**Background**

A regional education authority runs indoor drone clubs in its schools and buys their aircraft by yearly tender. Pupils fly through video goggles, often four at once, and crash often. The authority needs a palm-sized four-rotor aircraft with an on-board camera, delivered without a battery.

**Goals**

- 90 mm between diagonally opposite rotor axes, which is the clubs' racing class.
- Fits a case compartment 135 mm square and 60 mm deep, ready to fly but without its cell.
- At most 35 g without the cell.
- Full thrust at least 2.5 times the flying weight.
- 48 W electrical rating at 3.8 V.
- Each rotor withstands an upward proof load of 0.55 N.
- 50 flying hours without opening a motor.
- Propellers changed by hand, without tools.
- Camera and frame still work after a 2 m drop onto a hall floor.

**Constraints**

- 3,000 aircraft a year, at a purchase price of no more than €120 each.
- The clubs' cells are single lithium-polymer packs: 3.8 V, 450 mAh, 30C, 13 g, about 17 × 7 mm in section, with a JST PH 2.0 plug.
- Spare motors in stock fix with three M1.4 screws on a 6.6 mm circle. Spare boards use four M2 holes on a 16 mm square.
- Video goes to existing 5.8 GHz analogue goggles, at no more than 25 mW, with selectable channels. Set-up is over micro-USB.
- Dry halls, 10 to 30 °C.
- The maker is a small precision machining and moulding shop. It stocks no fibre laminate and cannot print soft filament.

---

## Four discs on a 90 mm diagonal

I size the lift at the brief's limits. An aircraft of 35 g with a 13 g cell weighs 0.47 N, so 2.5 times that is 1.18 N, or 0.29 N from each rotor.

A 90 mm diagonal puts neighbouring axes 63.6 mm apart. Large discs are worth having. For 0.29 N the ideal air power is about 2.0 W with a 56 mm disc and 2.8 W with a 40 mm one. I take 56 mm, which leaves 7.6 mm between discs and a swept square of 120 mm. Propellers of the same hand stand on the diagonals. With both clockwise ones in front, the craft could not separate pitch from yaw.

The frame is a flat X. Moulded nylon is the cheap alternative, but at about 2 GPa it would need to be some 5 mm thick to match 1.5 mm of aluminium, and would then weigh more. Carbon plate would save about 2 g, but the maker stocks none. So I use 7075-T6 plate, routed, drilled and anodised black: about 1,200 mm² × 1.5 mm, or 5 g. The arms taper towards the motors. Under the 0.55 N proof load the worst section is at the board-stack hole, where 18.5 N·mm on a net width of 4.9 mm gives 10 MPa. The motor rises about 0.1 mm. Crashes, not flight, justify the strong alloy.

## A motor with almost no room inside

Small brushed motors are cheaper, but their brushes would not last 50 hours at these speeds. I choose brushless outrunners that drive the propellers directly. At 15,000 rpm per volt they turn 57,000 rpm unloaded on 3.8 V, and give 60/(2π × 15,000) = 0.64 mN·m per ampere. That is 1.9 mN·m at 3 A and 2.6 mN·m at the 4 A peak, which flows only during spin-up. I estimate 29,000 rpm and 0.33 N at 3 A. The shaft power there is 5.8 W, which leaves room for blade drag above the ideal air power.

Four motors at 3 A take 45.6 W, and the 5 V electronics add about 2 W, which makes the 48 W rating. That is 12.6 A, and the cell gives 13.5 A.

The wound stator is bought: 7 mm across, 6 mm long, nine teeth. The shop makes the base, sleeve, cap and shaft around it. Ball bearings 3 mm across would need a tube about 3.8 mm outside, which is the whole diameter of the stator's yoke. Flanged bronze bushes of 1 × 2 mm fit a 2.8 mm tube and leave 0.48 mm of yoke. The tube, bush seats and shoulder of the 6061 base are turned in one chucking, so that both bushes share an axis.

The bell has a steel sleeve with a 0.55 mm wall, which carries the magnets' flux. Six wide poles would about double the flux in that wall and in the 0.6 mm teeth, so I use twelve magnets of 20°. They sit between teeth on an aluminium cap, which spaces them without a jig. The sleeve is turned from free-cutting steel and nickel plated. The cap is turned and milled, and its 0.965 mm bore is sized with a broach.

The shaft is hardened 420 steel, ground to 0.98 mm from end to end so that it can be finished centreless in one pass. A clip below the lower bush takes the propeller's pull, and brass washers take the thrust at both ends. The bell is pressed on last, over a 0.1 mm feeler, so that no stack of tolerances sets the end play. The shaft ends 1.4 mm below the motor's foot, inside a 3 mm hole in the 1.5 mm frame.

The propellers are injection moulded in PA6, one mould for each hand. The bore guides the shaft first and grips only the last 1.2 mm. I estimate 12 to 41 N to push one on. Even 12 N acting at the shaft's 0.49 mm radius holds 5.9 mN·m, against the 2.6 mN·m peak.

## Keeping the stack under 60 mm

A processor board over a separate speed-controller board would be easier to lay out. A second board on 5 mm posts would add 6 mm of height, which uses up the whole allowance, and it would cost another set of connections. The price aim settles it: one six-layer board carries the processor, video overlay, micro-USB socket and four 5 A controllers, none of which is in the model yet. It sits on nylon posts on the 16 mm square. A tail 22 mm wide runs on under the receiver, which sits on foam tape, and carries two keyed sockets beneath.

The camera, 25 mW transmitter and dipole come as one bought unit with 48 channels. With the dipole upright the craft would stand about 62 mm high, so the dipole is bent back and the height is 54 mm.

A rigid bracket would pass every knock to the camera. I hold it in a soft TPU cage, tilted 10° upward because the craft flies nose down. Soft printing is not available, and 3,000 a year justifies a mould. For the price, the cage is shaped for two mould plates without slides: the outer sides, lens saddle and catch have 3° of draft and the pocket 1°. Its ears push over the post studs without nuts.

The cell hangs below, against a foam pad that also covers the stack screws' heads. A silicone band on two T-shaped hooks holds it. A moulded tray would add mass and need another mould.

## Leads, assembly and service

Three 0.6 mm leads run from each motor along its arm, with a loose loop before the board. The battery leads arch over the receiver to the plug at the rear. The receiver's aerial is glued to the rear right arm, out of the propeller's reach.

Motors go on first, each on three screws that also hold its guard ring under the frame, then lower posts, battery pad, board and upper posts. All power leads are soldered while the board lies open. Receiver, cage and camera follow, then the two signal plugs, the band and finally the propellers. A motor comes off with three screws and three solder joints. The cage lifts off by hand.

## What the numbers say

- **Diagonal:** met, 90 mm.
- **Compartment:** met, 126 mm square over the guard rings and 54 mm high.
- **Mass:** my budget was 26 g. The pieces, with the main board still bare, add up to about 33 g, mostly because of the aluminium frame and the guard rings. That is within 35 g, but the board's parts come on top, with only 2 g left for them, and the whole is still to be weighed.
- **Thrust:** 4 × 0.33 N against 0.47 N, the weight with cell if the board's parts use up the 35 g, is 2.8 times the flying weight. This rests on an estimate and is to be tested with the rings on.
- **Power:** 48 W by the current sum; to be measured.
- **Proof load:** the frame meets it at 10 MPa against a yield of about 500 MPa, which also covers the notch at the hole, and the loosest new propeller grips with 12 N against 0.55 N. The complete rotor is to be tested.
- **50 hours:** to be tested. Bush wear decides it.
- **Propeller change:** to be tested. The hand must support the motor pad from below, because 41 N on a free arm would give about 750 MPa at the stack hole, more than the alloy bears. To pull a propeller off, the other hand holds the bell, so that the pull bypasses the small shaft clip. Freshly moulded, dry nylon may need up to 70 N. Creep may later take half the grip, which leaves the loosest propeller 2.9 mN·m. At 5 A the motor would give 3.2 mN·m and could make it slip at spin-up. The controllers therefore hold the peak to 4 A, or 2.6 mN·m, which slows the spin-up a little. Whether an aged propeller still holds that is to be tested, as the loss of half is a guess.
- **2 m drop:** to be tested. The fall brings 0.9 J with the cell, but an arm takes only about 0.06 J before it bends for good, so a landing on one motor could spoil the frame. What the rings absorb must be worked out, and arms or rings changed to suit. The lens stands ahead of the cage, and only the stud threads hold the ears. If either fails, the cage needs a bumper round the lens, or the studs need nuts.
- **Interfaces:** met for the motor foot, board pattern and video band. The battery plug fits, but its current rating is missed. The micro-USB socket still needs a place on the board, and access to it is to be tested on the first boards.
- **Price:** not costed. The single board, flat frame, slide-free cage mould and bought camera unit serve it.

Three weak spots come with the size. The battery plug is rated at 2 A and carries 12.6 A at full throttle. The board loses an estimated 5.2 W there. Over 20 cm² of surface in still air at 10 W/m²K, that would be a rise of 260 K, so full throttle is for seconds only. A motor held at 3 A may warm by 90 K, which in a 30 °C hall reaches the magnets' 120 °C grade. The battery's red lead has a 15 A fuse at the plug, in a sleeve glued to the housing, so that a tug on the lead doesn't draw out the pin. It is there for a short and lets full throttle through, so the processor also cuts the throttle back by itself. It lets a motor draw more than 1.5 A for 3 s at most. At full throttle the board takes up 16 J in that time and warms by about 9 K. Then it holds each motor to 1.5 A for 10 s, which still gives half the thrust, 0.66 N against the weight of 0.47 N, so the craft doesn't fall. It does the same whenever its own sensor reads 85 °C. Fuse and limits need tests with the clubs' cells, but even the 4 A of a hover is twice the plug's rating. So I must ask the buyer for cells with a larger one, and change the craft's plug to match. Until the answer is in, this stays open.

The blades turn among pupils, at up to 29,000 rpm, and bare tips would cut. So each rotor has a guard ring of PA6, 1.2 mm thick and 2.5 mm high. It stands 2 mm clear of the disc and reaches 3.2 mm beyond it, which leaves 1.2 mm to the next ring. Three struts carry it from a foot under the motor pad. It is open for 60° towards the stack, where board and receiver pass it on their way down. One mould without slides makes all four, and together they weigh 3.8 g.

The rings stop a touch from outside only. From above, from below and from the stack a finger still reaches the blades, so the pilot must shut the motors off with the radio's arming switch before anyone reaches for the craft, even for its plug, which hangs under the rear left disc. Then the cell must be unplugged before anyone handles the craft further. Such a rule doesn't remove the hazard: either the guards get bars above and below the discs and across the gap towards the stack, or the buyer accepts open ones, which I have yet to settle with him. How hard a push brings a ring onto its blades is to be tested. No aircraft goes to a school before rings, fuse and limits have passed their tests.

design.py (build123d, millimetres) builds the pieces and their assembly, and ends with product, the parts list, where each made piece names the folder of its shop programs. Its other words: bodies: what moves as one, the first standing still; joins: how the copies of a body hold; joints: a tree, each at 0 in the pose drawn; flexible: thin and springy; cables: drawn only; order: each copy with the way it comes from, and how far; show: about six seconds of the product at work; in_place: wound, tied or threaded where it sits; yearly: how many are made in a year; spec: the ratings, loads, sizes and flows of such a product; drives: what moves each axis; balances: it walks, flies, swims or balances; tolerances: datums, sizes and fits that matter, by piece. Part 1 of 2:

FILE: design.py
"""Micro brushless FPV quadcopter: 90 mm, one cell, sold without its battery. The nose points to -y, its left side to +x."""
import math

from build123d import *


UP = (Align.CENTER, Align.CENTER, Align.MIN)
DOWN = (Align.CENTER, Align.CENTER, Align.MAX)
AHEAD = (Align.CENTER, Align.MAX, Align.CENTER)

# Frame
ARM = 45  # centre to motor axis
FRAME_T = 1.5
FRAME_Z = 3  # underside, as the craft lies on its battery band
DECK_Z = FRAME_Z + FRAME_T
PAD_D = 10.4
ARM_ROOT, ARM_TIP = 9, 1.6  # the arm's taper: width at the centre, and at the motor axis
WAIST_R, NECK_R = 3, 4
HOOK_TIP, HOOK_W, HOOK_T, HOOK_R = 12.8, 6.6, 2.2, 0.7  # a T on each side for the battery band
HOOK_NECK, THROAT_R = 3.2, 0.9
STACK = 16  # standard 16 x 16 M2 board stack
STACK_HOLE = 2.2
FOOT_PCD, FOOT_SCREWS = 6.6, 3  # standard foot of 07xx motors, 3 x M1.4
FOOT_HOLE, CLIP_RELIEF = 1.5, 3

# Motor 0706; heights from its foot
FOOT_T, LOBE_R, FOOT_WAIST = 1.5, 1.3, 2.2
FOOT_M, FOOT_PITCH = 1.4, 0.3
SHOULDER_D, TUBE_D, TUBE_BORE = 3.6, 2.8, 2
LEAD_IN = 0.1
STATOR_D, STATOR_H, STATOR_Z, TEETH = 7, 6, 2.8, 9  # tooth count
YOKE_D, TOOTH_W, SHOE_T, SLOT_W = 3.8, 0.6, 0.3, 0.6
COIL_IN, COIL_OUT, COIL_BUILD, COIL_END = 2.05, 3, 0.35, 0.55
GLUE_GAP = 0.02
BUSH_L, FLANGE_D, FLANGE_T, BUSH_PRESS = 1.8, 2.6, 0.3, 0.01  # a light press in an H6 seat, which the thin tube bears; the flange stops it
WASHER_D, WASHER_BORE, WASHER_T = 2.2, 1.1, 0.4
CAN_D, CAN_BORE, CAN_H, CAN_Z = 10.3, 9.2, 8, 2.4
RIDGE_D, RIDGE_H, RIDGE_UNDER, RIDGE_R, CAN_EDGE = 10.7, 0.9, 0.45, 0.4, 0.1
CAP_D, CAP_T = 9.6, 0.8
CAP_RIM = CAP_D - GLUE_GAP  # a close fit for the adhesive; a full press fit would stretch the thin sleeve
CAP_Z = CAN_Z + CAN_H - CAP_T
BOSS_D, BOSS_H = 3.1, 1
SKIRT_BORE, SKIRT_H = 8, 0.8  # the cap's skirt, on which the magnets stop
SPACER_D, SPACER_H, SPACER_PLAY = 9.1, 0.8, 1  # teeth under the skirt, one between each two magnets; play in degrees
TUBE_TOP = CAP_Z - WASHER_T - FLANGE_T
VENTS, VENT_AT, VENT_L, VENT_W = 4, 3.15, 2.9, 1.4
POLES, MAGNET_ARC, AIR_GAP = 12, 20, 0.2  # narrow poles spare the thin teeth and sleeve, and at two thirds of their pitch they hardly cog
MAGNET_BAND = 0.02  # a magnet is ground to its width within plus or minus this, so that each finds room between two teeth
SPACER_ARC = 360 / POLES - MAGNET_ARC - SPACER_PLAY
SHAFT_D, SHAFT_L, SHAFT_CHAMFER = 1, 16.8, 0.1
JOURNAL_D = SHAFT_D - 0.02  # a plain pin, ground to this size from end to end so that it runs in the bushes
SEAT_BORE = JOURNAL_D - 0.015  # the cap is pressed on; no reamer is so small, so its hole is drilled and then sized with a broach
END_PLAY = 0.1  # a feeler of this thickness lies over the lower washer while the bell is pressed home on the upper one
GROOVE_D, GROOVE_AT = 0.8, 0.4  # for the DIN 6799 clip
GROOVE_W = 0.5  # the standard's 0.24 is narrower than any grooving blade; thrust holds the clip on the lower wall
CLIP_D, CLIP_T, CLIP_MOUTH, CLIP_GAP = 1.95, 0.2, 0.58, 0.5  # DIN 6799 size 0.8
SHAFT_Z = -FLANGE_T - END_PLAY - WASHER_T - CLIP_T - GROOVE_AT
MOTOR_SCREW_L, MOTOR_SCREW_HEAD, MOTOR_SCREW_K = 4, 2.4, 0.6  # through the guard ring's foot and the frame

# Propeller; heights from the underside of its hub
PROP_D = 56
PROP_Z = CAN_Z + CAN_H + BOSS_H
HUB_D, HUB_FOOT_D, HUB_H, HUB_STEP = 3.7, 3.1, 5.1, 1.1
HUB_EDGE = 0.3
BORE_DEPTH, BORE_LEAD = 4.2, 0.2  # slides on the standard 1 mm motor shaft
GRIP_D, GRIP_BAND, GRIP_FROM = 0.92, 0.03, 2.7  # only the end of the bore grips, so that a thumb pushes it on; it is held to plus or minus the band
BLADE_LAND, BLADE_CAMBER = 0.4, 0.04
TIP_RAKE, TIP_NOSE_CUT, TIP_HEEL_R, TIP_HEEL_AT = 8, 1.5, 4, 1
BLADE_ROWS = [  # radius; leading edge y, z; trailing edge y, z; thickness
    (1, 1.3, 4.2, -1.2, 1.7, 1.2),
    (3.5, 2.3, 4.3, -2.4, 1.6, 1.1),
    (6, 2.95, 4.25, -3.3, 1.65, 1),
    (8.5, 3.35, 4.15, -3.95, 1.75, 0.95),
    (11, 3.6, 4.05, -4.3, 1.85, 0.9),
    (13.5, 3.8, 3.95, -4.5, 1.95, 0.85),
    (16, 3.85, 3.8, -4.55, 2.05, 0.8),
    (18.5, 3.8, 3.7, -4.5, 2.15, 0.8),
    (21, 3.65, 3.6, -4.3, 2.25, 0.75),
    (23.5, 3.4, 3.55, -4, 2.35, 0.75),
    (26, 3.05, 3.5, -3.6, 2.45, 0.7),
    (28.5, 2.6, 3.45, -3.1, 2.55, 0.7),
]
AEROFOIL = [(0, 0), (0.12, 0.7), (0.3, 1), (0.55, 0.95), (0.8, 0.65), (1, 0)]  # share of the chord, share of the thickness over the land

# Guard ring; heights from the underside of its foot, which lies under the motor pad
GUARD_FOOT_D, GUARD_FOOT_T = 13, 1
GUARD_R, GUARD_WALL, GUARD_Z, GUARD_H = PROP_D / 2 + 2, 1.2, 16, 2.5  # 2 mm clear of the blades, and level with their tips
GUARD_OPEN = 60  # degrees left out toward the stack, so that board and receiver can be lowered past it
GUARD_STRUT_W = 1.2
GUARD_STRUT = [(5.6, 0), (7, 0), (31.1, 11.1), (31.1, 16.5), (30.1, 16.5), (30.1, 12.8), (5.6, 2)]  # radius, height; it clears the pad's edge and ends inside the ring

# Rotors: direction of the arm, sense from above (1 is anticlockwise), direction of the blades.
# Like propellers stand on the diagonals, or the craft could not yaw
ROTORS = {"front left": (-45, -1, 64), "rear left": (45, 1, 117), "rear right": (135, -1, 65), "front right": (225, 1, 120)}

# Stack
POST_AF, POST_L, POST_STUD, POST_M, POST_PITCH = 4, 5, 5, 2, 0.4
POST_DEPTH = 4.5
STACK_SCREW_L, STACK_SCREW_HEAD, STACK_SCREW_K = 5.5, 4, 0.8  # two diameters into the nylon; the battery pad covers its low head
BOARD_W, BOARD_L, BOARD_T, BOARD_R = 29, 30, 1, 0.8
TAIL_W, TAIL_END, TAIL_ROOT_R = 22, 20.6, 1  # the board runs on under the receiver, and carries two sockets beneath
BOARD_Z = DECK_Z + POST_L
BOARD_TOP = BOARD_Z + BOARD_T
PHASE_X, PHASE_YS, PHASE_HOLE = 13.3, (10.4, 12, 13.6), 0.7  # three motor leads at each corner
BATTERY_PADS, BATTERY_HOLE = {"VBAT": (0.4, 7.2), "GND": (3.6, 7.2)}, 1.5

# Sockets and plugs of camera and receiver: JST SH 1.0 mm, side entry, their mouths at the end of the tail
VIDEO_X, VIDEO_NETS = -6.5, ("GND", "VTX", "CAM", "+5V")
RADIO_X, RADIO_NETS = 1, ("+5V", "GND", "SBUS")
SH_PITCH, SH_L, SH_H, SH_SIDE, SH_WALL, SH_DEPTH = 1, 4.25, 2.9, 0.5, 0.45, 3.2
SH_GRIP, SH_KEY, SH_LEAD = 1.8, 0.4, 0.3
SH_TIGHT = 0.04  # a plug is so much wider than its socket, and holds by friction
SOCKET_Y = TAIL_END - 0.6  # the mouths

# Camera with transmitter, about the lens axis at the front of the camera board; the lens looks along -y
CAMERA_AT, CAMERA_TILT = (0, -3, 25.6), 10
CAMERA_W, CAMERA_H, CAMERA_T, CAMERA_R = 14, 12, 0.8, 0.4
BACK_CHIP, BACK_CHIP_PITCH = (2.9, 1.6, 1), (4, 5)  # regulators and memory behind the camera board
MOUNT_W, MOUNT_L, MOUNT_R, COLLAR_D, COLLAR_L = 9, 3, 0.6, 8.4, 2.2
LENS_D, LENS_RIM, LENS_FRONT, LENS_M = 10, 2.6, 8.4, 7  # M7 x 0.35 lens thread
LENS_MOUTH, LENS_LIP, LENS_SINK, GLASS_D, GLASS_RISE = 8.6, 0.3, 1, 4.6, 0.7
LENS_STEP_D, LENS_STEP = 6, 0.25
SENSOR_W, SENSOR_T = 5, 0.7  # 1/4 inch CMOS
VTX_Y, VTX_TAB_W, VTX_TAB_H = 4.6, 5, 1.8
VTX_BACK = VTX_Y + CAMERA_T
SHIELD_W, SHIELD_H, SHIELD_T, SHIELD_Z = 9.5, 7.5, 1.7, -1.9
VTX_CHIP_W, VTX_CHIP_T = 4, 0.9  # channel controller
HEADER_X, HEADER_Z, HEADER_PITCH, HEADER_PINS, HEADER_PIN = 6, 1.5, 1.27, 3, 0.4
CHIP_CAP = (1.7, 0.8, 0.9)
TOP_ROW = 5.2  # height of the small parts along the boards' upper edges
CHIP_CAPS = [(-6, TOP_ROW), (-6, 3.8), (-3, TOP_ROW), (5.6, TOP_ROW)]
CRYSTAL, CRYSTAL_AT = (5.6, 1, 1.3), (1.2, 0, TOP_ROW)
LAMP, LAMP_XS = (0.6, 0.5, 1.2), range(-1, 7)  # one for each channel of a band
SWITCH, SWITCH_AT = (3.6, 1.5, 1.8), (5, VTX_BACK, TOP_ROW)
BUTTON = (1.7, 0.9, 1.5)
BUTTON_ON_SWITCH = (0, (SWITCH[1] - BUTTON[1]) / 2, (SWITCH[2] + BUTTON[2]) / 2)
FEED_CHIP, FEED_CHIP_AT = (1.6, 0.8, 2.2), (-4.4, VTX_Y, 6.3)  # filter at the foot of the aerial
FEED_JOINT, FEED_JOINT_XS, FEED_JOINT_Z = (1.3, 0.5, 1), (-6.1, -2.8), 7.2  # solder on its two earth pads
SIDE_CHIP_AT = (5.7, 0, 1.6)
SOCKET, SOCKET_AT, SOCKET_WALL = (3.4, 2.6, 2), (5.3, VTX_BACK, 3.1), 0.4

# Dipole, about the lower end of its sleeve
STEM_X, STEM_D, STEM_L, STEM_LEAN, STEM_BEND_R = -4.1, 1.8, 9.8, 22, 3
STEM_LAP = 1.2  # soldered below the tab
SLEEVE_LEAN, WHIP_KINK = 56, 8
SLEEVE_D, SLEEVE_L, SLEEVE_TAPER, WHIP_D, WHIP_L = 4, 8.4, 1.8, 2.5, 11.6
BALUN_D, BALUN_WALL, BALUN_END, RADIATOR_D = 3.3, 0.2, 0.5, 0.9

# Camera holder of soft TPU, about the same origin as the camera; heights from the tops of the posts
HOLDER_Z = BOARD_TOP + POST_L
HOLDER_H, HOLDER_WALL, HOLDER_LEAD = 10.4, 1.6, 0.4
HOLDER_DRAFT = 1  # the pocket has the camera's size at its lower edge, and so is 0.25 tight at the top; moulded, as the shop prints no soft filament
SHUT_OFF = 3  # draft of the cage's sides, the saddle and the catch, beside which the mould's halves shut on each other
POCKET_L = VTX_BACK + SHIELD_T
RAIL_Z, RAIL_H, RAIL_T = 6.2, 1.6, 1.4
CATCH_W, CATCH_REACH, CATCH_LAND, CATCH_RAMP = 5, 0.7, 0.4, 1.4  # hooks over the transmitter's shield
CATCH_Z = SHIELD_Z + SHIELD_H / 2
EAR_W, EAR_T, EAR_R = 4.3, 1.4, 0.5
EAR_HOLE = POST_M - 0.2  # stretches over the stud and sinks into its thread

# Receiver on its foam tape
RADIO_AT, RADIO_W, RADIO_L, RADIO_T = (2.4, 15.4), 18, 9.5, 0.8
FOAM_Y, FOAM_W, FOAM_L, FOAM_T, FOAM_R = 16.9, 19.5, 6, 3, 1  # lies on bare board, behind the rear speed controllers
RADIO_Z = BOARD_TOP + FOAM_T
RADIO_CHIPS, RADIO_CHIP_W, RADIO_CHIP_T = [(6.2, -2.4), (-2.5, -1.5)], 4, 0.8  # radio and decoder
MATCH_CHIP, MATCH_XS, MATCH_Y = (0.5, 1, 0.45), range(2, 9), 0.7
BIND_BODY, BIND_KEY, BIND_AT = (3.6, 2.4, 1), (2, 1.2, 1.4), (5.8, 3.2, RADIO_T)

# Battery band, pad and plug
BAND_D, BAND_X, BAND_BEND_R = 1, 8.6, 0.7  # stretched a quarter as drawn, and to twice its length on the larger cell, which it then presses with 4 N
BATTERY_PAD_W, BATTERY_PAD_L, BATTERY_PAD_T = 5, 20, 2
PAD_ARM_W, PAD_ARM_L, PAD_NOTCH_R = 5.5, 14, 0.5  # four arms of the pad cover the heads of the stack screws
PLUG_AT, PLUG_DIP, PLUG_TURN = (7.9, 37.6, 5.1), 10, 3  # the rear end of the fuse, behind the plug
PLUG_PITCH, PLUG_PIN, PLUG_PIN_L = 2, 0.5, 3.4  # JST PH 2.0, as on one-cell packs
PLUG_SHROUD, PLUG_WALL, PLUG_FLOOR, PLUG_PIN_Z = (5.9, 5.6, 4.5), 0.5, 0.8, 0.55
PLUG_BODY, PLUG_COLLAR, PLUG_WINDOW = (4.2, 4.4, 2.4), (4.6, 0.7, 2.8), (1.4, 2, 0.8)
PLUG_KEY_W, PLUG_KEY_AT, PLUG_LEAD = 1, 1.5, 0.2
BATTERY_FUSE = (1.3, 3.4, 2)  # chip fuse on edge in its sleeve, between the red lead and its pin
PHASE_WIRE, BATTERY_WIRE, SIGNAL_WIRE = 0.6, 1.3, 0.6


def polar(radius, angle):
    return radius * math.cos(math.radians(angle)), radius * math.sin(math.radians(angle))


STACK_HOLES = [(x * STACK / 2, y * STACK / 2) for x, y in ((1, -1), (1, 1), (-1, 1), (-1, -1))]
FOOT_HOLES = [polar(FOOT_PCD / 2, 360 * k / FOOT_SCREWS) for k in range(FOOT_SCREWS)]
MOTORS = [Location((*polar(ARM, arm), DECK_Z), arm) for arm, _, _ in ROTORS.values()]  # +x of a motor points outward
BELLS = [Location((*polar(ARM, arm), DECK_Z), blades) for arm, _, blades in ROTORS.values()]
MAGNET_SEATS = [Location((0, 0, STATOR_Z), 360 * k / POLES - MAGNET_ARC / 2) for k in range(POLES)]
CAMERA = Location(CAMERA_AT, (-CAMERA_TILT, 0, 0))
HOLDER_FLOOR = CAMERA.inverse() * Pos(0, 0, HOLDER_Z)  # the tops of the posts, seen from the camera
STEM_FOOT = (CAMERA * Pos(STEM_X, VTX_BACK + STEM_D / 2, CAMERA_H / 2 - STEM_LAP)).position
STEM = Location(STEM_FOOT, (-CAMERA_TILT, 0, 0))
RADIO = Pos(*RADIO_AT, RADIO_Z)
VIDEO_PORT, RADIO_PORT = (Location((x, SOCKET_Y, BOARD_Z - SH_H / 2)) for x in (VIDEO_X, RADIO_X))
PLUG = Pos(PLUG_AT) * Rot(0, 0, PLUG_TURN) * Rot(PLUG_DIP, 0, 0) * Pos(0, -BATTERY_FUSE[1])


def make_frame():
    with BuildPart() as frame:
        with BuildSketch() as outline:
            with PolarLocations(0, len(ROTORS), 45):
                Polygon((0, -ARM_ROOT / 2), (ARM, -ARM_TIP / 2), (ARM, ARM_TIP / 2), (0, ARM_ROOT / 2), align=None)
            with PolarLocations(ARM, len(ROTORS), 45):
                Circle(PAD_D / 2)
            Rectangle(2 * HOOK_TIP, HOOK_NECK)
            with GridLocations(2 * HOOK_TIP - HOOK_T, 0, 2, 1):
                RectangleRounded(HOOK_T, HOOK_W, HOOK_R)
            fillet([v for v in outline.vertices() if abs(abs(v.Y) - HOOK_NECK / 2) < 0.01 and abs(v.X) < HOOK_TIP - HOOK_R], THROAT_R)
            fillet([v for v in outline.vertices() if abs(v.X) < 0.01], WAIST_R)
            fillet([v for v in outline.vertices() if ARM - PAD_D / 2 + 0.05 < Vector(v).length < ARM - PAD_D / 3], NECK_R)
        extrude(amount=FRAME_T)
        with Locations(*STACK_HOLES):
            Hole(STACK_HOLE / 2)
        with PolarLocations(ARM, len(ROTORS), 45):
            Hole(CLIP_RELIEF / 2)
            with Locations(*FOOT_HOLES):
                Hole(FOOT_HOLE / 2)
    return frame.part


def foot_outline():
    """Three lobes round the screws, with hollow arcs between them for the leads."""
    half, reach, gap = 180 / FOOT_SCREWS, FOOT_PCD / 2, LOBE_R - FOOT_WAIST
    hollow_at = (reach**2 - gap**2) / (2 * gap + 2 * reach * math.cos(math.radians(half)))
    lobe = Vector(reach, 0)
    touch = lobe + (Vector(polar(hollow_at, half)) - lobe).normalized() * LOBE_R
    spread = math.degrees(math.atan2(touch.Y, touch.X))
    with BuildSketch(mode=Mode.PRIVATE) as outline:
        with BuildLine():
            for angle in (2 * half * k for k in range(FOOT_SCREWS)):
                ThreePointArc(polar(touch.length, angle - spread), polar(reach + LOBE_R, angle), polar(touch.length, angle + spread))
                ThreePointArc(polar(touch.length, angle + spread), polar(FOOT_WAIST, angle + half), polar(touch.length, angle + 2 * half - spread))
        make_face()
    return outline.sketch


def make_motor_base():
    with BuildPart() as base:
        extrude(foot_outline(), amount=FOOT_T, dir=(0, 0, 1))
        Cylinder(SHOULDER_D / 2, STATOR_Z, align=UP)
        Cylinder(TUBE_D / 2, TUBE_TOP, align=UP)
        chamfer(base.edges().group_by(Axis.Z)[-1], LEAD_IN)
        Hole(TUBE_BORE / 2)
        with Locations(*FOOT_HOLES):
            Hole(FOOT_M / 2)
    return base.part


def make_bush():
    with BuildPart() as bush:
        Cylinder(FLANGE_D / 2, FLANGE_T, align=UP)
        Cylinder((TUBE_BORE + BUSH_PRESS) / 2, BUSH_L - FLANGE_T, align=DOWN)
        chamfer(bush.edges().group_by(Axis.Z)[0], LEAD_IN)
        Hole(SHAFT_D / 2)
    return bush.part


def make_stator():
    with BuildPart() as stator:
        with BuildSketch():
            Circle(STATOR_D / 2)
            Circle(STATOR_D / 2 - SHOE_T, mode=Mode.SUBTRACT)
            with PolarLocations(STATOR_D / 2, TEETH, 180 / TEETH):
                Rectangle(4 * SHOE_T, SLOT_W, mode=Mode.SUBTRACT)
            with PolarLocations((STATOR_D - SHOE_T) / 4, TEETH):
                Rectangle((STATOR_D - SHOE_T) / 2, TOOTH_W)
            Circle(YOKE_D / 2)
            Circle(TUBE_D / 2 + GLUE_GAP, mode=Mode.SUBTRACT)
        extrude(amount=STATOR_H)
    return stator.part


def make_winding():
    """A coil on each tooth; the wires that link teeth 1-4-7, 2-5-8 and 3-6-9 lie in a ring beneath."""
    with BuildPart() as winding:
        for k in range(TEETH):
            way = (*polar(1, 360 * k / TEETH), 0)
            with BuildSketch(Plane(Vector(way) * COIL_IN + Vector(0, 0, STATOR_H / 2), x_dir=(0, 0, 1), z_dir=way)):
                SlotOverall(STATOR_H + 2 * COIL_END, TOOTH_W + 2 * COIL_BUILD)
                Rectangle(STATOR_H, TOOTH_W, mode=Mode.SUBTRACT)
            extrude(amount=COIL_OUT - COIL_IN)
        with BuildSketch(Plane.XY.offset(-COIL_END / 2)):
            Circle(COIL_OUT - COIL_BUILD)
            Circle(COIL_IN + COIL_BUILD / 2, mode=Mode.SUBTRACT)
        extrude(amount=-COIL_END)
    return winding.part


def make_rotor_sleeve():
    with BuildPart() as sleeve:
        with BuildSketch(Plane.XZ) as section:
            Polygon((CAN_BORE / 2, 0), (CAN_D / 2, 0), (RIDGE_D / 2, RIDGE_UNDER), (RIDGE_D / 2, RIDGE_H), (CAN_D / 2, RIDGE_H + (RIDGE_D - CAN_D) / 2),
                    (CAN_D / 2, CAN_H - CAN_EDGE), (CAN_D / 2 - CAN_EDGE, CAN_H), (CAP_D / 2 + LEAD_IN, CAN_H), (CAP_D / 2, CAN_H - LEAD_IN),
                    (CAP_D / 2, CAN_H - CAP_T - SKIRT_H), (CAN_BORE / 2, CAN_H - CAP_T - SKIRT_H), align=None)
            fillet(section.vertices().group_by(Axis.X)[-1], RIDGE_R)
        revolve(axis=Axis.Z)
    return sleeve.part


def make_rotor_cap():
    with BuildPart() as cap:
        with Locations((0, 0, -SKIRT_H)):
            Cylinder(CAP_RIM / 2, SKIRT_H + CAP_T, align=UP)
        chamfer(cap.edges().group_by(Axis.Z)[0], LEAD_IN)
        with BuildSketch(Plane.XY.offset(-SKIRT_H)):
            with PolarLocations(0, POLES, 180 / POLES):
                Polygon((0, 0), polar(CAP_D, -SPACER_ARC / 2), polar(CAP_D, SPACER_ARC / 2), align=None)
            Circle(SPACER_D / 2, mode=Mode.INTERSECT)
            Circle(SKIRT_BORE / 2, mode=Mode.SUBTRACT)
        extrude(amount=-SPACER_H)
        Cylinder(SKIRT_BORE / 2, SKIRT_H, align=DOWN, mode=Mode.SUBTRACT)
        Cylinder(BOSS_D / 2, CAP_T + BOSS_H, align=UP)
        Hole(SEAT_BORE / 2)
        Cone(SEAT_BORE / 2 + LEAD_IN, SEAT_BORE / 2, LEAD_IN, align=UP, mode=Mode.SUBTRACT)
        with BuildSketch():
            with PolarLocations(VENT_AT, VENTS):
                SlotOverall(VENT_L, VENT_W, rotation=90)
        extrude(amount=CAP_T, mode=Mode.SUBTRACT)
    return cap.part


def make_magnet():
    with BuildPart() as magnet:
        with BuildSketch(Plane.XZ):
            with Locations((STATOR_D / 2 + AIR_GAP, 0)):
                Rectangle((CAN_BORE - STATOR_D) / 2 - AIR_GAP - GLUE_GAP, STATOR_H, align=Align.MIN)
        revolve(axis=Axis.Z, revolution_arc=MAGNET_ARC)
    return magnet.part


def make_shaft():
    with BuildPart() as shaft:
        Cylinder(JOURNAL_D / 2, SHAFT_L, align=UP)
        chamfer(shaft.edges().filter_by(GeomType.CIRCLE), SHAFT_CHAMFER)
        with BuildSketch(Plane.XY.offset(GROOVE_AT)):
            Circle(SHAFT_D)
            Circle(GROOVE_D / 2, mode=Mode.SUBTRACT)
        extrude(amount=GROOVE_W, mode=Mode.SUBTRACT)
    return shaft.part


def make_thrust_washer():
    with BuildPart() as washer:
        Cylinder(WASHER_D / 2, WASHER_T, align=UP)
        Hole(WASHER_BORE / 2)
    return washer.part


def make_shaft_clip():
    with BuildPart() as clip:
        with BuildSketch():
            Circle(CLIP_D / 2)
            Circle(GROOVE_D / 2, mode=Mode.SUBTRACT)
            with Locations(polar(GROOVE_D / 2, 115), polar(GROOVE_D / 2, -115)):  # between its three lugs
                Circle(CLIP_GAP / 2, mode=Mode.SUBTRACT)
            Polygon((0, -CLIP_MOUTH / 2), (GROOVE_D / 2, -CLIP_MOUTH / 2), (CLIP_D / 2, -CLIP_MOUTH), (CLIP_D / 2, CLIP_MOUTH), (GROOVE_D / 2, CLIP_MOUTH / 2), (0, CLIP_MOUTH / 2),
                    align=None, mode=Mode.SUBTRACT)
        extrude(amount=CLIP_T)
    return clip.part


def make_pan_screw(d, length, head_d, head_h):
    with BuildPart() as screw:
        Cylinder(head_d / 2, head_h, align=UP)
        fillet(screw.edges().group_by(Axis.Z)[-1], head_h / 2)
        Cylinder(d / 2, length, align=DOWN)
        chamfer(screw.edges().group_by(Axis.Z)[0], d / 10)
        with BuildSketch(Plane.XY.offset(head_h)):  # cross recess
            Rectangle(d, d / 4)
            Rectangle(d / 4, d)
        extrude(amount=-head_h * 2 / 3, mode=Mode.SUBTRACT)
    return screw.part


def make_motor_screw():
    return make_pan_screw(FOOT_M, MOTOR_SCREW_L, MOTOR_SCREW_HEAD, MOTOR_SCREW_K)


def make_stack_screw():
    return make_pan_screw(POST_M, STACK_SCREW_L, STACK_SCREW_HEAD, STACK_SCREW_K)


def camber_line(row):
    """Points (y, z, half thickness) of a blade's section, from the leading to the trailing edge."""
    _, nose_y, nose_z, tail_y, tail_z, thick = row
    rise = 4 * BLADE_CAMBER * (nose_y - tail_y)
    return [(nose_y + (tail_y - nose_y) * u, nose_z + (tail_z - nose_z) * u + rise * u * (1 - u), (BLADE_LAND + (thick - BLADE_LAND) * share) / 2) for u, share in AEROFOIL]


def make_propeller_ccw():
    with BuildPart(mode=Mode.PRIVATE) as blade:
        for row in BLADE_ROWS:
            with BuildSketch(Plane.YZ.offset(row[0])):
                with BuildLine():
                    back = Spline([(y, z + half) for y, z, half in camber_line(row)])
                    face = Spline([(y, z - half) for y, z, half in camber_line(row)])
                    Line(back @ 0, face @ 0)
                    Line(back @ 1, face @ 1)
                make_face()
        loft()
        _, nose, _, tail, _, _ = BLADE_ROWS[-1]
        tip, heel = math.sqrt((PROP_D / 2) ** 2 - nose**2), PROP_D / 2 - (nose - tail) * math.tan(math.radians(TIP_RAKE))
        with BuildSketch():  # raked tip, round at its trailing corner
            with BuildLine():
                raked = Line((tip, nose), (heel, tail + TIP_HEEL_AT))
                corner = JernArc(raked @ 1, raked % 1, TIP_HEEL_R, -60)
                Polyline(corner @ 1, (PROP_D, (corner @ 1).Y), (PROP_D, 2 * nose), (tip - TIP_NOSE_CUT, 2 * nose), raked @ 0)
            make_face()
        extrude(amount=HUB_H, mode=Mode.SUBTRACT)
    with BuildPart() as propeller:
        with BuildSketch(Plane.XZ) as hub:
            Polygon((0, BORE_DEPTH), (GRIP_D / 2, BORE_DEPTH), (GRIP_D / 2, GRIP_FROM), (SHAFT_D / 2, GRIP_FROM - BORE_LEAD), (SHAFT_D / 2, BORE_LEAD), (SHAFT_D / 2 + BORE_LEAD, 0),
                    (HUB_FOOT_D / 2, 0), (HUB_D / 2, HUB_STEP), (HUB_D / 2, HUB_H), (0, HUB_H), align=None)
            fillet(hub.vertices().group_by(Axis.Y)[-1].sort_by(Axis.X)[-1], HUB_EDGE)
        revolve(axis=Axis.Z)
        with PolarLocations(0, 2):
            add(blade.part)
    return propeller.part


def make_propeller_cw():
    with BuildPart() as propeller:
        add(make_propeller_ccw())
        mirror(about=Plane.XZ, mode=Mode.REPLACE)
    return propeller.part


def make_guard_ring():
    """An open ring round the blade tips, on three struts from a foot that the motor's screws hold."""
    with BuildPart(mode=Mode.PRIVATE) as strut:
        with BuildSketch(Plane.XZ):
            Polygon(*GUARD_STRUT, align=None)
        extrude(amount=GUARD_STRUT_W / 2, both=True)
    with BuildPart() as guard:
        Cylinder(GUARD_FOOT_D / 2, GUARD_FOOT_T, align=UP)
        with PolarLocations(0, FOOT_SCREWS):
            add(strut.part)
        with BuildSketch(Plane.XY.offset(GUARD_Z)):
            Circle(GUARD_R + GUARD_WALL)
            Circle(GUARD_R, mode=Mode.SUBTRACT)
            Polygon((0, 0), polar(2 * GUARD_R, 180 - GUARD_OPEN / 2), polar(2 * GUARD_R, 180 + GUARD_OPEN / 2), align=None, mode=Mode.SUBTRACT)
        extrude(amount=GUARD_H)
        Hole(CLIP_RELIEF / 2)
        with Locations(*FOOT_HOLES):
            Hole(FOOT_HOLE / 2)
    return guard.part


def make_post():
    with BuildPart() as post:
        with BuildSketch():
            RegularPolygon(POST_AF / 2, 6, major_radius=False)
        extrude(amount=POST_L)
        Cylinder(POST_M / 2, POST_L + POST_STUD, align=UP)
        chamfer(post.edges().group_by(Axis.Z)[-1], POST_PITCH)
        Cylinder(POST_M / 2, POST_DEPTH, align=UP, mode=Mode.SUBTRACT)
    return post.part


def make_flight_board():
    with BuildPart() as board:
        with BuildSketch() as outline:
            Rectangle(BOARD_W, BOARD_L)
            Rectangle(TAIL_W, TAIL_END, align=(Align.CENTER, Align.MIN))
            fillet([v for v in outline.vertices() if abs(v.X) > BOARD_W / 2 - 0.01 or v.Y > TAIL_END - 0.01], BOARD_R)
            fillet([v for v in outline.vertices() if abs(v.Y - BOARD_L / 2) < 0.01 and abs(abs(v.X) - TAIL_W / 2) < 0.01], TAIL_ROOT_R)
        extrude(amount=BOARD_T)
        with Locations(*STACK_HOLES):
            Hole(STACK_HOLE / 2)
        with Locations(*[(side * PHASE_X, end * y) for side in (1, -1) for end in (1, -1) for y in PHASE_YS]):
            Hole(PHASE_HOLE / 2)
        with Locations(*BATTERY_PADS.values()):
            Hole(BATTERY_HOLE / 2)
    return board.part


def make_sh_socket(pins):
    """Its mouth lies at y = 0 and opens toward +y."""
    with BuildPart() as socket:
        Box((pins + 1) * SH_PITCH + 2 * SH_SIDE, SH_L, SH_H, align=AHEAD)
        add(sh_nose(pins), mode=Mode.SUBTRACT)
    return socket.part


def sh_nose(pins, oversize=0.0):
    """The part of a plug that enters its socket; the two notches key it."""
    width = (pins + 1) * SH_PITCH + oversize
    with BuildPart(mode=Mode.PRIVATE) as nose:
        with BuildSketch(Plane.XZ):
            Rectangle(width, SH_H - 2 * SH_WALL)
            with Locations((0, (SH_H - SH_KEY) / 2 - SH_WALL)):
                with GridLocations(width - SH_KEY, 0, 2, 1):
                    Rectangle(SH_KEY, SH_KEY, mode=Mode.SUBTRACT)
        extrude(amount=SH_DEPTH)
    return nose.part


def make_sh_plug(pins):
    with BuildPart() as plug:
        add(sh_nose(pins, SH_TIGHT))
        chamfer(plug.edges().group_by(Axis.Y)[0].group_by(Axis.Z)[0], SH_LEAD)
        with Locations((0, SH_GRIP)):
            Box((pins + 1) * SH_PITCH + SH_TIGHT, SH_GRIP, SH_H - 0.1, align=AHEAD)
    return plug.part


def make_camera_socket():
    return make_sh_socket(len(VIDEO_NETS))


def make_camera_plug():
    return make_sh_plug(len(VIDEO_NETS))


def make_receiver_socket():
    return make_sh_socket(len(RADIO_NETS))


def make_receiver_plug():
    return make_sh_plug(len(RADIO_NETS))


def cage_prism(width, length, low, high, radius=0.0, side_draft=HOLDER_DRAFT):
    """A prism about the holder's pocket that narrows upward by the draft. It has these sizes at the camera's lower edge, and is cut off at two heights over the posts."""
    with BuildPart(mode=Mode.PRIVATE) as prism:
        with Locations((0, POCKET_L / 2, -CAMERA_H)):
            Box(width, length, 1.5 * CAMERA_H, align=UP)
        for across, angle in ((Axis.X, side_draft), (Axis.Y, HOLDER_DRAFT)):
            draft(prism.faces().filter_by(across), Plane.XY.offset(-CAMERA_H / 2), angle)
        if radius:
            fillet(prism.edges().group_by(Axis.Z)[1], radius)
        split(bisect_by=Plane(HOLDER_FLOOR).offset(low), keep=Keep.TOP)
        split(bisect_by=Plane(HOLDER_FLOOR).offset(high), keep=Keep.BOTTOM)
    return prism.part


def saddle_outline():
    """The seat of the lens mount, seen from ahead: wider toward its mouth."""
    with BuildSketch(Plane.XZ, mode=Mode.PRIVATE) as outline:
        Trapezoid(MOUNT_W * (1 + 2 * math.tan(math.radians(SHUT_OFF))), MOUNT_W, 90 - SHUT_OFF, rotation=180)
    return outline.sketch


def holder_catch():
    """Hooks over the transmitter's shield, with a ramp for the shield's lower edge."""
    tip, back, crest = POCKET_L - CATCH_REACH, POCKET_L + HOLDER_WALL - HOLDER_LEAD, CATCH_Z + CATCH_LAND + CATCH_RAMP
    with BuildPart(mode=Mode.PRIVATE) as catch:
        with BuildSketch(Plane.YZ):
            Polygon((POCKET_L, 0), (back, 0), (back, crest), (POCKET_L + HOLDER_LEAD / 2, crest), (tip, CATCH_Z + CATCH_LAND), (tip, CATCH_Z), (POCKET_L, CATCH_Z), align=None)
        extrude(amount=CATCH_W / 2, both=True)
        draft(catch.faces().filter_by(Axis.X), Plane.XY.offset(CATCH_Z), SHUT_OFF)
    return catch.part


def make_camera_holder():
    """A soft cage that grips the camera and hooks over its shield, on four ears that are pushed over the studs of the upper posts."""
    floor, lean = Plane(HOLDER_FLOOR), math.radians(CAMERA_TILT)
    with BuildPart() as holder:
        add(cage_prism(CAMERA_W + 2 * RAIL_T, POCKET_L + 2 * HOLDER_WALL, 0, HOLDER_H, EAR_R, SHUT_OFF))
        add(cage_prism(CAMERA_W, POCKET_L, -0.5, HOLDER_H + 0.5), mode=Mode.SUBTRACT)
        for low, high in ((-0.5, RAIL_Z), (RAIL_Z + RAIL_H, HOLDER_H + 0.5)):  # the sides are open but for two rails
            add(cage_prism(2 * STACK, POCKET_L, low, high), mode=Mode.SUBTRACT)
        extrude(saddle_outline(), amount=2 * HOLDER_WALL, both=True, mode=Mode.SUBTRACT)
        top = holder.faces().filter_by(floor).sort_by(Axis(floor.origin, floor.z_dir))[-3:]
        chamfer([e for face in top for e in face.edges().filter_by(Axis.X) if abs(e.center().Y - POCKET_L / 2) < POCKET_L / 2 + HOLDER_LEAD], HOLDER_LEAD)
        add(holder_catch())
        front, rear = (CAMERA_AT[1] + y / math.cos(lean) - (CAMERA_AT[2] - HOLDER_Z) * math.tan(lean) for y in (-HOLDER_WALL / 4, POCKET_L + HOLDER_WALL / 2))
        with BuildSketch(floor):
            for x, y in STACK_HOLES:
                root, end = (rear, y + EAR_W / 2) if y > 0 else (front, y - EAR_W / 2)
                with Locations((x, (root + end) / 2)):
                    RectangleRounded(EAR_W, abs(end - root), EAR_R)
        extrude(amount=EAR_T / math.cos(lean), dir=(0, 0, 1))
        with BuildSketch(floor):
            with Locations(*STACK_HOLES):
                Circle(EAR_HOLE / 2)
        extrude(amount=EAR_T, mode=Mode.SUBTRACT)
    return holder.part


def make_camera_board():
    with BuildPart() as board:
        with BuildSketch(Plane.XZ):
            RectangleRounded(CAMERA_W, CAMERA_H, CAMERA_R)
        extrude(amount=-CAMERA_T)
        with BuildSketch(Plane.XZ.offset(-CAMERA_T)):
            with GridLocations(*BACK_CHIP_PITCH, 2, 2):
                Rectangle(*BACK_CHIP[:2])
        extrude(amount=-BACK_CHIP[2])
    return board.part


def make_image_sensor():
    with BuildPart() as sensor:
        with BuildSketch(Plane.XZ):
            Rectangle(SENSOR_W, SENSOR_W * 3 / 4)
        extrude(amount=SENSOR_T)
    return sensor.part


def make_lens_mount():
    with BuildPart() as mount:
        with BuildSketch(Plane.XZ):
            RectangleRounded(MOUNT_W, MOUNT_W, MOUNT_R)
        extrude(amount=MOUNT_L)
        with BuildSketch(Plane.XZ):
            Circle(COLLAR_D / 2)
        extrude(amount=MOUNT_L + COLLAR_L)
        with BuildSketch(Plane.XZ):
            Circle(LENS_M / 2)
        extrude(amount=MOUNT_L + COLLAR_L, mode=Mode.SUBTRACT)
    return mount.part


def make_lens_barrel():
    rim = LENS_RIM - LENS_FRONT
    with BuildPart() as barrel:
        with BuildSketch() as section:
            Polygon((GLASS_D / 2, LENS_SINK - LENS_FRONT), (LENS_STEP_D / 2, LENS_SINK - LENS_FRONT), (LENS_STEP_D / 2, LENS_SINK - LENS_STEP - LENS_FRONT),
                    (LENS_MOUTH / 2, LENS_LIP - LENS_FRONT), (LENS_MOUTH / 2, -LENS_FRONT), (LENS_D / 2, -LENS_FRONT), (LENS_D / 2, rim),
                    (LENS_M / 2, rim), (LENS_M / 2, -2 * SENSOR_T), (GLASS_D / 2, -2 * SENSOR_T), align=None)
            chamfer(section.vertices().group_by(Axis.X)[-1], 0.25)
        revolve(axis=Axis.Y)
    return barrel.part


def make_lens_glass():
    edge = LENS_SINK - LENS_FRONT
    with BuildPart() as glass:
        with BuildSketch():
            with BuildLine():
                TangentArc((0, edge - GLASS_RISE), (GLASS_D / 2, edge), tangent=(1, 0))
                Polyline((GLASS_D / 2, edge), (GLASS_D / 2, -MOUNT_L), (0, -MOUNT_L), (0, edge - GLASS_RISE))
            make_face()
        revolve(axis=Axis.Y)
    return glass.part


def make_block(size, edge):
    """A small part that stands on a board's face at y = 0 and reaches toward +y."""
    with BuildPart() as block:
        Box(*size, align=(Align.CENTER, Align.MIN, Align.CENTER))
        fillet(block.edges().filter_by(Axis.Y), edge)
    return block.part


def make_chip_capacitor():
    return make_block(CHIP_CAP, 0.1)


def make_camera_crystal():
    return make_block(CRYSTAL, 0.4)


def make_transmitter_shield():
    return make_block((SHIELD_W, SHIELD_T, SHIELD_H), 0.5)


def make_channel_button():
    return make_block(BUTTON, 0.2)


def make_channel_switch():
    return make_block(SWITCH, 0.2)


def make_aerial_filter():
    return make_block(FEED_CHIP, 0.3)


def make_aerial_joint():
    with BuildPart() as joint:
        add(make_block(FEED_JOINT, 0.45))
        fillet(joint.edges().group_by(Axis.Y)[-1], 0.4)
    return joint.part


def make_camera_resistor():
    return make_block((MATCH_CHIP[1], MATCH_CHIP[2], MATCH_CHIP[0]), 0.1)


def make_transmitter_socket():
    with BuildPart() as socket:
        add(make_block(SOCKET, 0.2))
        with Locations((SOCKET[0] / 2, SOCKET[1] / 2)):
            Box(*(size - 2 * SOCKET_WALL for size in SOCKET), mode=Mode.SUBTRACT)
    return socket.part


def make_pin_header():
    """Joins the two boards along one edge."""
    with BuildPart() as header:
        with Locations((0, (VTX_Y - CAMERA_T) / 2)):
            Box(HEADER_PITCH * 1.2, (VTX_Y - CAMERA_T) * 2 / 3, HEADER_PITCH * HEADER_PINS)
            with Locations(*[(0, 0, (k - (HEADER_PINS - 1) / 2) * HEADER_PITCH) for k in range(HEADER_PINS)]):
                Box(HEADER_PIN, VTX_Y - CAMERA_T, HEADER_PIN)
    return header.part


def make_transmitter_board():
    with BuildPart() as board:
        with BuildSketch(Plane.XZ):
            RectangleRounded(CAMERA_W, CAMERA_H, CAMERA_R)
            with Locations(((VTX_TAB_W - CAMERA_W) / 2, CAMERA_H / 2)):
                RectangleRounded(VTX_TAB_W, 2 * VTX_TAB_H, CAMERA_R)
        extrude(amount=-CAMERA_T)
        with BuildSketch(Plane.XZ):
            Rectangle(VTX_CHIP_W, VTX_CHIP_W)
        extrude(amount=VTX_CHIP_T)
    return board.part


def make_channel_lamp():
    return make_block(LAMP, 0.1)


def stem_path():
    """The coaxial stem: up the transmitter's back, then bent back twice into the sleeve."""
    with BuildLine(Plane.YZ, mode=Mode.PRIVATE) as path:
        foot = Line((0, 0), (0, VTX_TAB_H + STEM_LAP))
        first = JernArc(foot @ 1, foot % 1, STEM_BEND_R, CAMERA_TILT - STEM_LEAN)
        run = Line(first @ 1, first @ 1 + (first % 1) * (STEM_L - foot.length - first.length))
        JernArc(run @ 1, run % 1, STEM_D, STEM_LEAN - SLEEVE_LEAN)
    return path.wire()


SLEEVE_SEAT = Location(stem_path() @ 1, (CAMERA_TILT - SLEEVE_LEAN, 0, 0))
WHIP = Location((0, 0, SLEEVE_L + SLEEVE_TAPER), (WHIP_KINK, 0, 0))


def make_antenna_stem():
    with BuildPart() as stem:
        with BuildSketch():
            Circle(STEM_D / 2)
        sweep(path=stem_path())
        with Locations(SLEEVE_SEAT):
            Cylinder(STEM_D / 2, SLEEVE_L, align=UP)
    return stem.part


def make_antenna_tube():
    with BuildPart() as tube:
        Cylinder(BALUN_D / 2, SLEEVE_L, align=UP)
        Cylinder(BALUN_D / 2 - BALUN_WALL, SLEEVE_L - BALUN_END, align=UP, mode=Mode.SUBTRACT)
        Hole(STEM_D / 2)
    return tube.part


def make_antenna_radiator():
    with BuildPart() as radiator:
        with Locations((0, 0, SLEEVE_L)):
            Cylinder(RADIATOR_D / 2, SLEEVE_TAPER, align=UP)
        with Locations(WHIP):
            Sphere(RADIATOR_D * 0.55)
            Cylinder(RADIATOR_D / 2, WHIP_L - 1, align=UP)
    return radiator.part


def make_antenna_sleeve():
    with BuildPart() as sleeve:
        with BuildSketch(Plane.XZ) as section:
            Polygon((0, 0), (SLEEVE_D / 2, 0), (SLEEVE_D / 2, SLEEVE_L), (WHIP_D / 2 + 0.05, SLEEVE_L + SLEEVE_TAPER), (0, SLEEVE_L + SLEEVE_TAPER), align=None)
            fillet(section.vertices().group_by(Axis.Y)[1], SLEEVE_TAPER)
        revolve(axis=Axis.Z)
        with Locations(WHIP * Pos(0, 0, -0.5)):
            Cylinder(WHIP_D / 2, WHIP_L + 0.5, align=UP)
        fillet(sleeve.edges().filter_by(GeomType.CIRCLE).sort_by(Axis.Z)[-1], 0.3)
        Cylinder(BALUN_D / 2, SLEEVE_L, align=UP, mode=Mode.SUBTRACT)
        add(make_antenna_radiator(), mode=Mode.SUBTRACT)
    return sleeve.part


def make_receiver():
    with BuildPart() as receiver:
        Box(RADIO_W, RADIO_L, RADIO_T, align=UP)
        with BuildSketch(Plane.XY.offset(RADIO_T)):
            with Locations(*RADIO_CHIPS):
                Rectangle(RADIO_CHIP_W, RADIO_CHIP_W)
        extrude(amount=RADIO_CHIP_T)
    return receiver.part


def make_receiver_part():
    """A chip of the aerial's matching network."""
    with BuildPart() as chip:
        Box(*MATCH_CHIP, align=UP)
    return chip.part


def make_bind_button():
    with BuildPart() as button:
        Box(*BIND_BODY, align=UP)
        with BuildSketch():
            SlotOverall(*BIND_KEY[:2])
        extrude(amount=BIND_KEY[2])
    return button.part


def make_receiver_pad():
    with BuildPart() as pad:
        with BuildSketch():
            RectangleRounded(FOAM_W, FOAM_L, FOAM_R)
        extrude(amount=FOAM_T)
    return pad.part


def battery_pad_corners():
    """The pad's outline as (x, y, radius), anticlockwise: an arm under each of the frame's, and a nose at each end."""
    nose, half = BATTERY_PAD_W / 2, PAD_ARM_W / 2
    waist, tips = half * math.sqrt(2), [Vector(PAD_ARM_L, side * half).rotate(Axis.Z, 45) for side in (-1, 1)]
    quarter = [*((p.X, p.Y, half - PAD_NOTCH_R) for p in tips), (nose, nose + waist, PAD_NOTCH_R), (nose, BATTERY_PAD_L / 2, nose - 0.1)]
    rear = [(waist, 0, WAIST_R), *quarter, *((-x, y, r) for x, y, r in reversed(quarter))]
    return rear + [(-x, -y, r) for x, y, r in rear]


def make_battery_pad():
    corners = battery_pad_corners()
    with BuildPart() as pad:
        with BuildSketch() as outline:
            Polygon(*(corner[:2] for corner in corners), align=None)
            for x, y, radius in corners:
                fillet(outline.vertices().sort_by_distance((x, y))[0], radius)
        extrude(amount=BATTERY_PAD_T)
    return pad.part


def make_battery_band():
    """A ring that hangs on the necks of both hooks; its two runs cross under the pad, where the cell is pushed in."""
    half = [(BAND_X, DECK_Z + BAND_D / 2), (BAND_X, FRAME_Z - BAND_D / 2), (PAD_ARM_W / math.sqrt(2) + HOOK_NECK / 2 + 1.5 * BAND_D, FRAME_Z - BATTERY_PAD_T - BAND_D / 2)]
    run = [(x, (HOOK_NECK + BAND_D) / 2, z) for x, z in half + [(-x, z) for x, z in reversed(half)]]
    with BuildPart() as band:
        with BuildLine() as path:
            FilletPolyline(*run, *((-x, -y, z) for x, y, z in run), radius=BAND_BEND_R, close=True)
        with BuildSketch(Plane(path.wire() @ 0, z_dir=path.wire() % 0)):
            Circle(BAND_D / 2)
        sweep(path=path.wire())
    return band.part


def make_plug_housing():
    """The leads enter at y = 0, the cell's plug from -y."""
    (_, length, height), (width, depth, high) = PLUG_BODY, PLUG_SHROUD
    with BuildPart() as housing:
        Box(*PLUG_BODY, align=AHEAD)
        Box(*PLUG_COLLAR, align=AHEAD)
        with Locations((0, -length, -PLUG_PIN_Z)):
            Box(*PLUG_SHROUD, align=AHEAD)
            with Locations((0, -PLUG_FLOOR)):
                Box(width - 2 * PLUG_WALL, depth, high - 2 * PLUG_WALL, align=AHEAD, mode=Mode.SUBTRACT)
            chamfer(housing.faces().sort_by(Axis.Y)[0].inner_wires()[0].edges(), PLUG_LEAD)
            with Locations((0, -PLUG_KEY_AT, high / 2)):  # keyway
                Box(PLUG_KEY_W, depth, 3 * PLUG_WALL, align=AHEAD, mode=Mode.SUBTRACT)
        with GridLocations(PLUG_PITCH, 0, 2, 1):
            add(make_plug_pin(), mode=Mode.SUBTRACT)
            with Locations((0, -length / 2, height / 2)):  # windows of the contacts' latches
                Box(*PLUG_WINDOW, mode=Mode.SUBTRACT)
    return housing.part


def make_battery_fuse():
    return make_block(BATTERY_FUSE, 0.3)


def make_plug_pin():
    with BuildPart() as pin:
        with BuildSketch(Plane.XZ):
            Circle(BATTERY_WIRE / 2)
        extrude(amount=PLUG_BODY[1] / 2)
        with BuildSketch(Plane.XZ):
            Rectangle(PLUG_PIN, PLUG_PIN)
        extrude(amount=PLUG_BODY[1] + PLUG_FLOOR + PLUG_PIN_L)
    return pin.part

if __name__ == "__main__":
    base, bush, stator, winding = make_motor_base(), make_bush(), make_stator(), make_winding()
    sleeve, cap, magnet, shaft = make_rotor_sleeve(), make_rotor_cap(), make_magnet(), make_shaft()
    washer, clip, motor_screw, stack_screw, post = make_thrust_washer(), make_shaft_clip(), make_motor_screw(), make_stack_screw(), make_post()
    ccw, cw = make_propeller_ccw(), make_propeller_cw()
    chip_cap, header, lamp, radio_part, plug_pin = make_chip_capacitor(), make_pin_header(), make_channel_lamp(), make_receiver_part(), make_plug_pin()
    feed_joint, guard = make_aerial_joint(), make_guard_ring()
    flipped, forward = Rot(180, 0, 0), Rot(0, 0, 180)
    assembly = Compound(children=[
        Pos(0, 0, FRAME_Z) * make_frame(),  # Frame-1
        *[at * base for at in MOTORS],  # Motor base
        *[at * end * bush for at in MOTORS for end in (flipped, Pos(0, 0, TUBE_TOP))],  # Bush
        *[at * Pos(0, 0, STATOR_Z) * stator for at in MOTORS],  # Stator
        *[at * Pos(0, 0, STATOR_Z) * winding for at in MOTORS],  # Winding
        *[at * Pos(0, 0, z) * washer for at in MOTORS for z in (SHAFT_Z + GROOVE_AT + CLIP_T, TUBE_TOP + FLANGE_T)],  # Thrust washer
        *[at * Pos(0, 0, -FRAME_T - GUARD_FOOT_T) * guard for at in MOTORS],  # Guard ring
        *[at * Pos(*hole, -FRAME_T - GUARD_FOOT_T) * flipped * motor_screw for at in MOTORS for hole in FOOT_HOLES],  # Motor screw
        *[at * Pos(0, 0, CAN_Z) * sleeve for at in BELLS],  # Rotor sleeve
        *[at * Pos(0, 0, CAP_Z) * cap for at in BELLS],  # Rotor cap
        *[at * seat * magnet for at in BELLS for seat in MAGNET_SEATS[0::2]],  # North magnet
        *[at * seat * magnet for at in BELLS for seat in MAGNET_SEATS[1::2]],  # South magnet
        *[at * Pos(0, 0, SHAFT_Z) * shaft for at in BELLS],  # Shaft
        *[at * Pos(0, 0, SHAFT_Z + GROOVE_AT) * clip for at in BELLS],  # Shaft clip
        *[at * Pos(0, 0, PROP_Z) * cw for at in BELLS[0::2]],  # Propeller CW
        *[at * Pos(0, 0, PROP_Z) * ccw for at in BELLS[1::2]],  # Propeller CCW
        *[Pos(*hole, FRAME_Z) * flipped * stack_screw for hole in STACK_HOLES],  # Stack screw
        *[Pos(*hole, DECK_Z) * post for hole in STACK_HOLES],  # Lower post
        *[Pos(*hole, BOARD_TOP) * post for hole in STACK_HOLES],  # Upper post
        Pos(0, 0, BOARD_Z) * make_flight_board(),  # Flight board-1
        VIDEO_PORT * make_camera_socket(),  # Camera socket-1
        VIDEO_PORT * make_camera_plug(),  # Camera plug-1
        RADIO_PORT * make_receiver_socket(),  # Receiver socket-1
        RADIO_PORT * make_receiver_plug(),  # Receiver plug-1
        CAMERA * make_camera_holder(),  # Camera holder-1
        CAMERA * make_camera_board(),  # Camera board-1
        CAMERA * make_image_sensor(),  # Image sensor-1
        CAMERA * make_lens_mount(),  # Lens mount-1
        CAMERA * make_lens_barrel(),  # Lens barrel-1
        CAMERA * make_lens_glass(),  # Lens glass-1
        *[CAMERA * Pos(x, 0, z) * forward * chip_cap for x, z in CHIP_CAPS],  # Chip capacitor
        CAMERA * Pos(SIDE_CHIP_AT) * forward * make_camera_resistor(),  # Camera resistor-1
        CAMERA * Pos(CRYSTAL_AT) * forward * make_camera_crystal(),  # Camera crystal-1
        *[CAMERA * Pos(x, CAMERA_T, HEADER_Z) * header for x in (HEADER_X, -HEADER_X)],  # Pin header
        CAMERA * Pos(0, VTX_Y) * make_transmitter_board(),  # Transmitter board-1
        *[CAMERA * Pos(x, VTX_Y, TOP_ROW) * forward * lamp for x in LAMP_XS],  # Channel lamp
        CAMERA * Pos(FEED_CHIP_AT) * forward * make_aerial_filter(),  # Aerial filter-1
        *[CAMERA * Pos(x, VTX_Y, FEED_JOINT_Z) * forward * feed_joint for x in FEED_JOINT_XS],  # Aerial joint
        CAMERA * Pos(0, VTX_BACK, SHIELD_Z) * make_transmitter_shield(),  # Transmitter shield-1
        CAMERA * Pos(SWITCH_AT) * make_channel_switch(),  # Channel switch-1
        CAMERA * Pos(SWITCH_AT) * Pos(BUTTON_ON_SWITCH) * make_channel_button(),  # Channel button-1
        CAMERA * Pos(SOCKET_AT) * make_transmitter_socket(),  # Transmitter socket-1
        STEM * make_antenna_stem(),  # Antenna stem-1
        STEM * SLEEVE_SEAT * make_antenna_tube(),  # Antenna tube-1
        STEM * SLEEVE_SEAT * make_antenna_radiator(),  # Antenna radiator-1
        STEM * SLEEVE_SEAT * make_antenna_sleeve(),  # Antenna sleeve-1
        Pos(RADIO_AT[0], FOAM_Y, BOARD_TOP) * make_receiver_pad(),  # Receiver pad-1
        RADIO * make_receiver(),  # Receiver-1
        *[RADIO * Pos(x, MATCH_Y, RADIO_T) * radio_part for x in MATCH_XS],  # Receiver part
        RADIO * Pos(BIND_AT) * make_bind_button(),  # Bind button-1
        Pos(0, 0, FRAME_Z - BATTERY_PAD_T) * make_battery_pad(),  # Battery pad-1
        make_battery_band(),  # Battery band-1
        PLUG * make_plug_housing(),  # Plug housing-1
        PLUG * Pos(-PLUG_PITCH / 2, 0) * make_battery_fuse(),  # Battery fuse-1
        *[PLUG * Pos(x, 0) * plug_pin for x in (-PLUG_PITCH / 2, PLUG_PITCH / 2)],  # Plug pin
    ])


def cable(d, colour, points, first=None, last=None):
    """A lead through the points; at each it runs midway between the stretches before and after."""
    points = [Vector(p) for p in points]
    runs = [b - a for a, b in zip(points, points[1:])]
    ways = [Vector(first or runs[0]), *(a.normalized() * b.length + b.normalized() * a.length for a, b in zip(runs, runs[1:])), Vector(last or runs[-1])]
    return {"d": d, "finish": f"{colour} rubber", "through": [["frame", list(p), list(way.normalized())] for p, way in zip(points, ways)]}


def strand(route, k, side=1, end=1):
    """Lead k of a bundle: each row is the bundle's middle and the step from one lead to the next."""
    return [(side * (x + k * dx), end * (y + k * dy), z + k * dz) for (x, y, z), (dx, dy, dz) in route]


def copies(piece, each=1, motor=None):
    return [f"{piece}-{n + 1}" for m in (range(len(ROTORS)) if motor is None else [motor]) for n in range(m * each, (m + 1) * each)]


def numbered(piece, count):
    return [f"{piece}-{n + 1}" for n in range(count)]


def thread(male, d, pitch, start, end):
    return {"male": male, "d": d, "pitch": pitch, "from": [0, 0, start], "to": [0, 0, end]}


ABREAST, PHASE_STEP = (0.5, -0.5, 0), (0, PHASE_YS[0] - PHASE_YS[1], 0)
FROM_MOTOR = [((*polar(ARM - COIL_OUT + COIL_BUILD * 1.5, 45), DECK_Z + STATOR_Z - 1.5 * COIL_END - PHASE_WIRE / 2), ABREAST), ((27.5, 27.5, 5.6), ABREAST)]
TO_BOARD = ((PHASE_X, PHASE_YS[1], BOARD_TOP + PHASE_WIRE / 2), PHASE_STEP)
FRONT_LEADS = [*FROM_MOTOR, ((25.2, 25.3, 5.8), (0.2, -0.5, -0.5)), ((22, 20.3, 8.2), (-1.5, -1.5, -0.1)), ((21, 16.5, 5), (-1.3, -1.6, -0.2)),
               ((20, 12.6, 2.8), (-1.2, -1.8, 0.1)), ((19.7, 9.7, 5.1), (-0.8, -1.5, 0)), ((18.4, 10.6, 9.3), (-0.3, -1.6, 0.1)), ((15.6, 11.9, 11.1), (0, -1.7, -0.1)),
               TO_BOARD]
REAR_LEADS = [*FROM_MOTOR, ((24.4, 23.6, 6.6), (0.5, -0.5, -0.4)), ((23.2, 19.6, 5.2), (0.3, -0.3, -0.7)), ((21.2, 15.8, 3.4), (0.2, -0.2, -0.7)),
              ((17.8, 11.5, 2.7), (0.2, 0, -0.7)), ((13.9, 8.3, 1.9), (0.5, -0.3, -0.4)), ((14.4, 4.4, 1.7), (0.4, -0.2, -0.6)), ((18.2, 3.9, 2.2), (0.3, -0.5, -0.7)),
              ((19.7, 9, 5), (0.7, -0.8, -0.3)), ((18.4, 11, 9), (0.1, -1.4, 0.1)), ((15.4, 12, 11.1), (0.1, -1.6, 0.1)), TO_BOARD]
BATTERY_BUNDLE = [((2.3, 8.4, 14.4), (1.3, 0, 0)), ((2.8, 12.2, 16.6), (0.8, -0.1, 0)), ((3, 18, 16.1), (0.7, -0.1, -0.1)), ((2.7, 25, 13.7), (0.7, -0.1, 0)),
                  ((1.2, 33.4, 9.9), (0.7, -0.1, 0.1)), ((0.2, 40.8, 6.3), (0.4, 0, 0.6)), ((1.8, 45, 4.6), (0, 0.3, 0.6)), ((4.8, 45, 4.5), (0.2, 0.6, 0.3)), ((7, 42.2, 4.8), (0.7, 0.3, 0))]
VIDEO_BUNDLE = [((-6.9, 23.7, 8.6), (0.9, 0.1, 0)), ((-7.9, 24.6, 10.5), (0.8, 0.2, 0)), ((-9, 23.1, 12.2), (0.7, 0.1, 0)), ((-9.6, 19, 12.2), (0.7, 0, 0)),
                ((-10.5, 14, 12.9), (0.5, 0, 0.4)), ((-11.5, 8.5, 13.8), (0.2, 0, 0.6)), ((-11, 3.6, 14.8), (0.3, 0.3, 0.5))]
VTX_EDGE = (-CAMERA_W / 2, VTX_Y + CAMERA_T / 2)
VIDEO_ENDS = {  # on the transmitter, as seen from the lens axis
    "GND": ("black", [(-11.4, 2.4, -8), (-11, 0, -4.6), (-10.4, 1.4, -1.8), (-9, 3.8, -0.4), (*VTX_EDGE, 0)]),
    "VTX": ("#c4b830", [(-10.6, 3.6, -7), (-10.2, 5, -2.6), (-9.8, 6.4, 1.6), (-8.4, 8, 4.2), (-5.6, 8.6, 5.2), (-1.4, 7.2, 6.3), (2.6, VTX_BACK + SIGNAL_WIRE / 2, 5.6)]),
    "CAM": ("#2fb89c", [(-9.8, 5.6, -6.4), (-9.2, 5, -2), (-8.2, 4.6, 2), (-7.6, 4.6, 4.8), (*VTX_EDGE, 6.6)]),
    "+5V": ("red", [(-9.4, 7.4, -6), (-9.4, 7, -2), (-8.8, 6, 0.6), (*VTX_EDGE, 1.6)]),
}
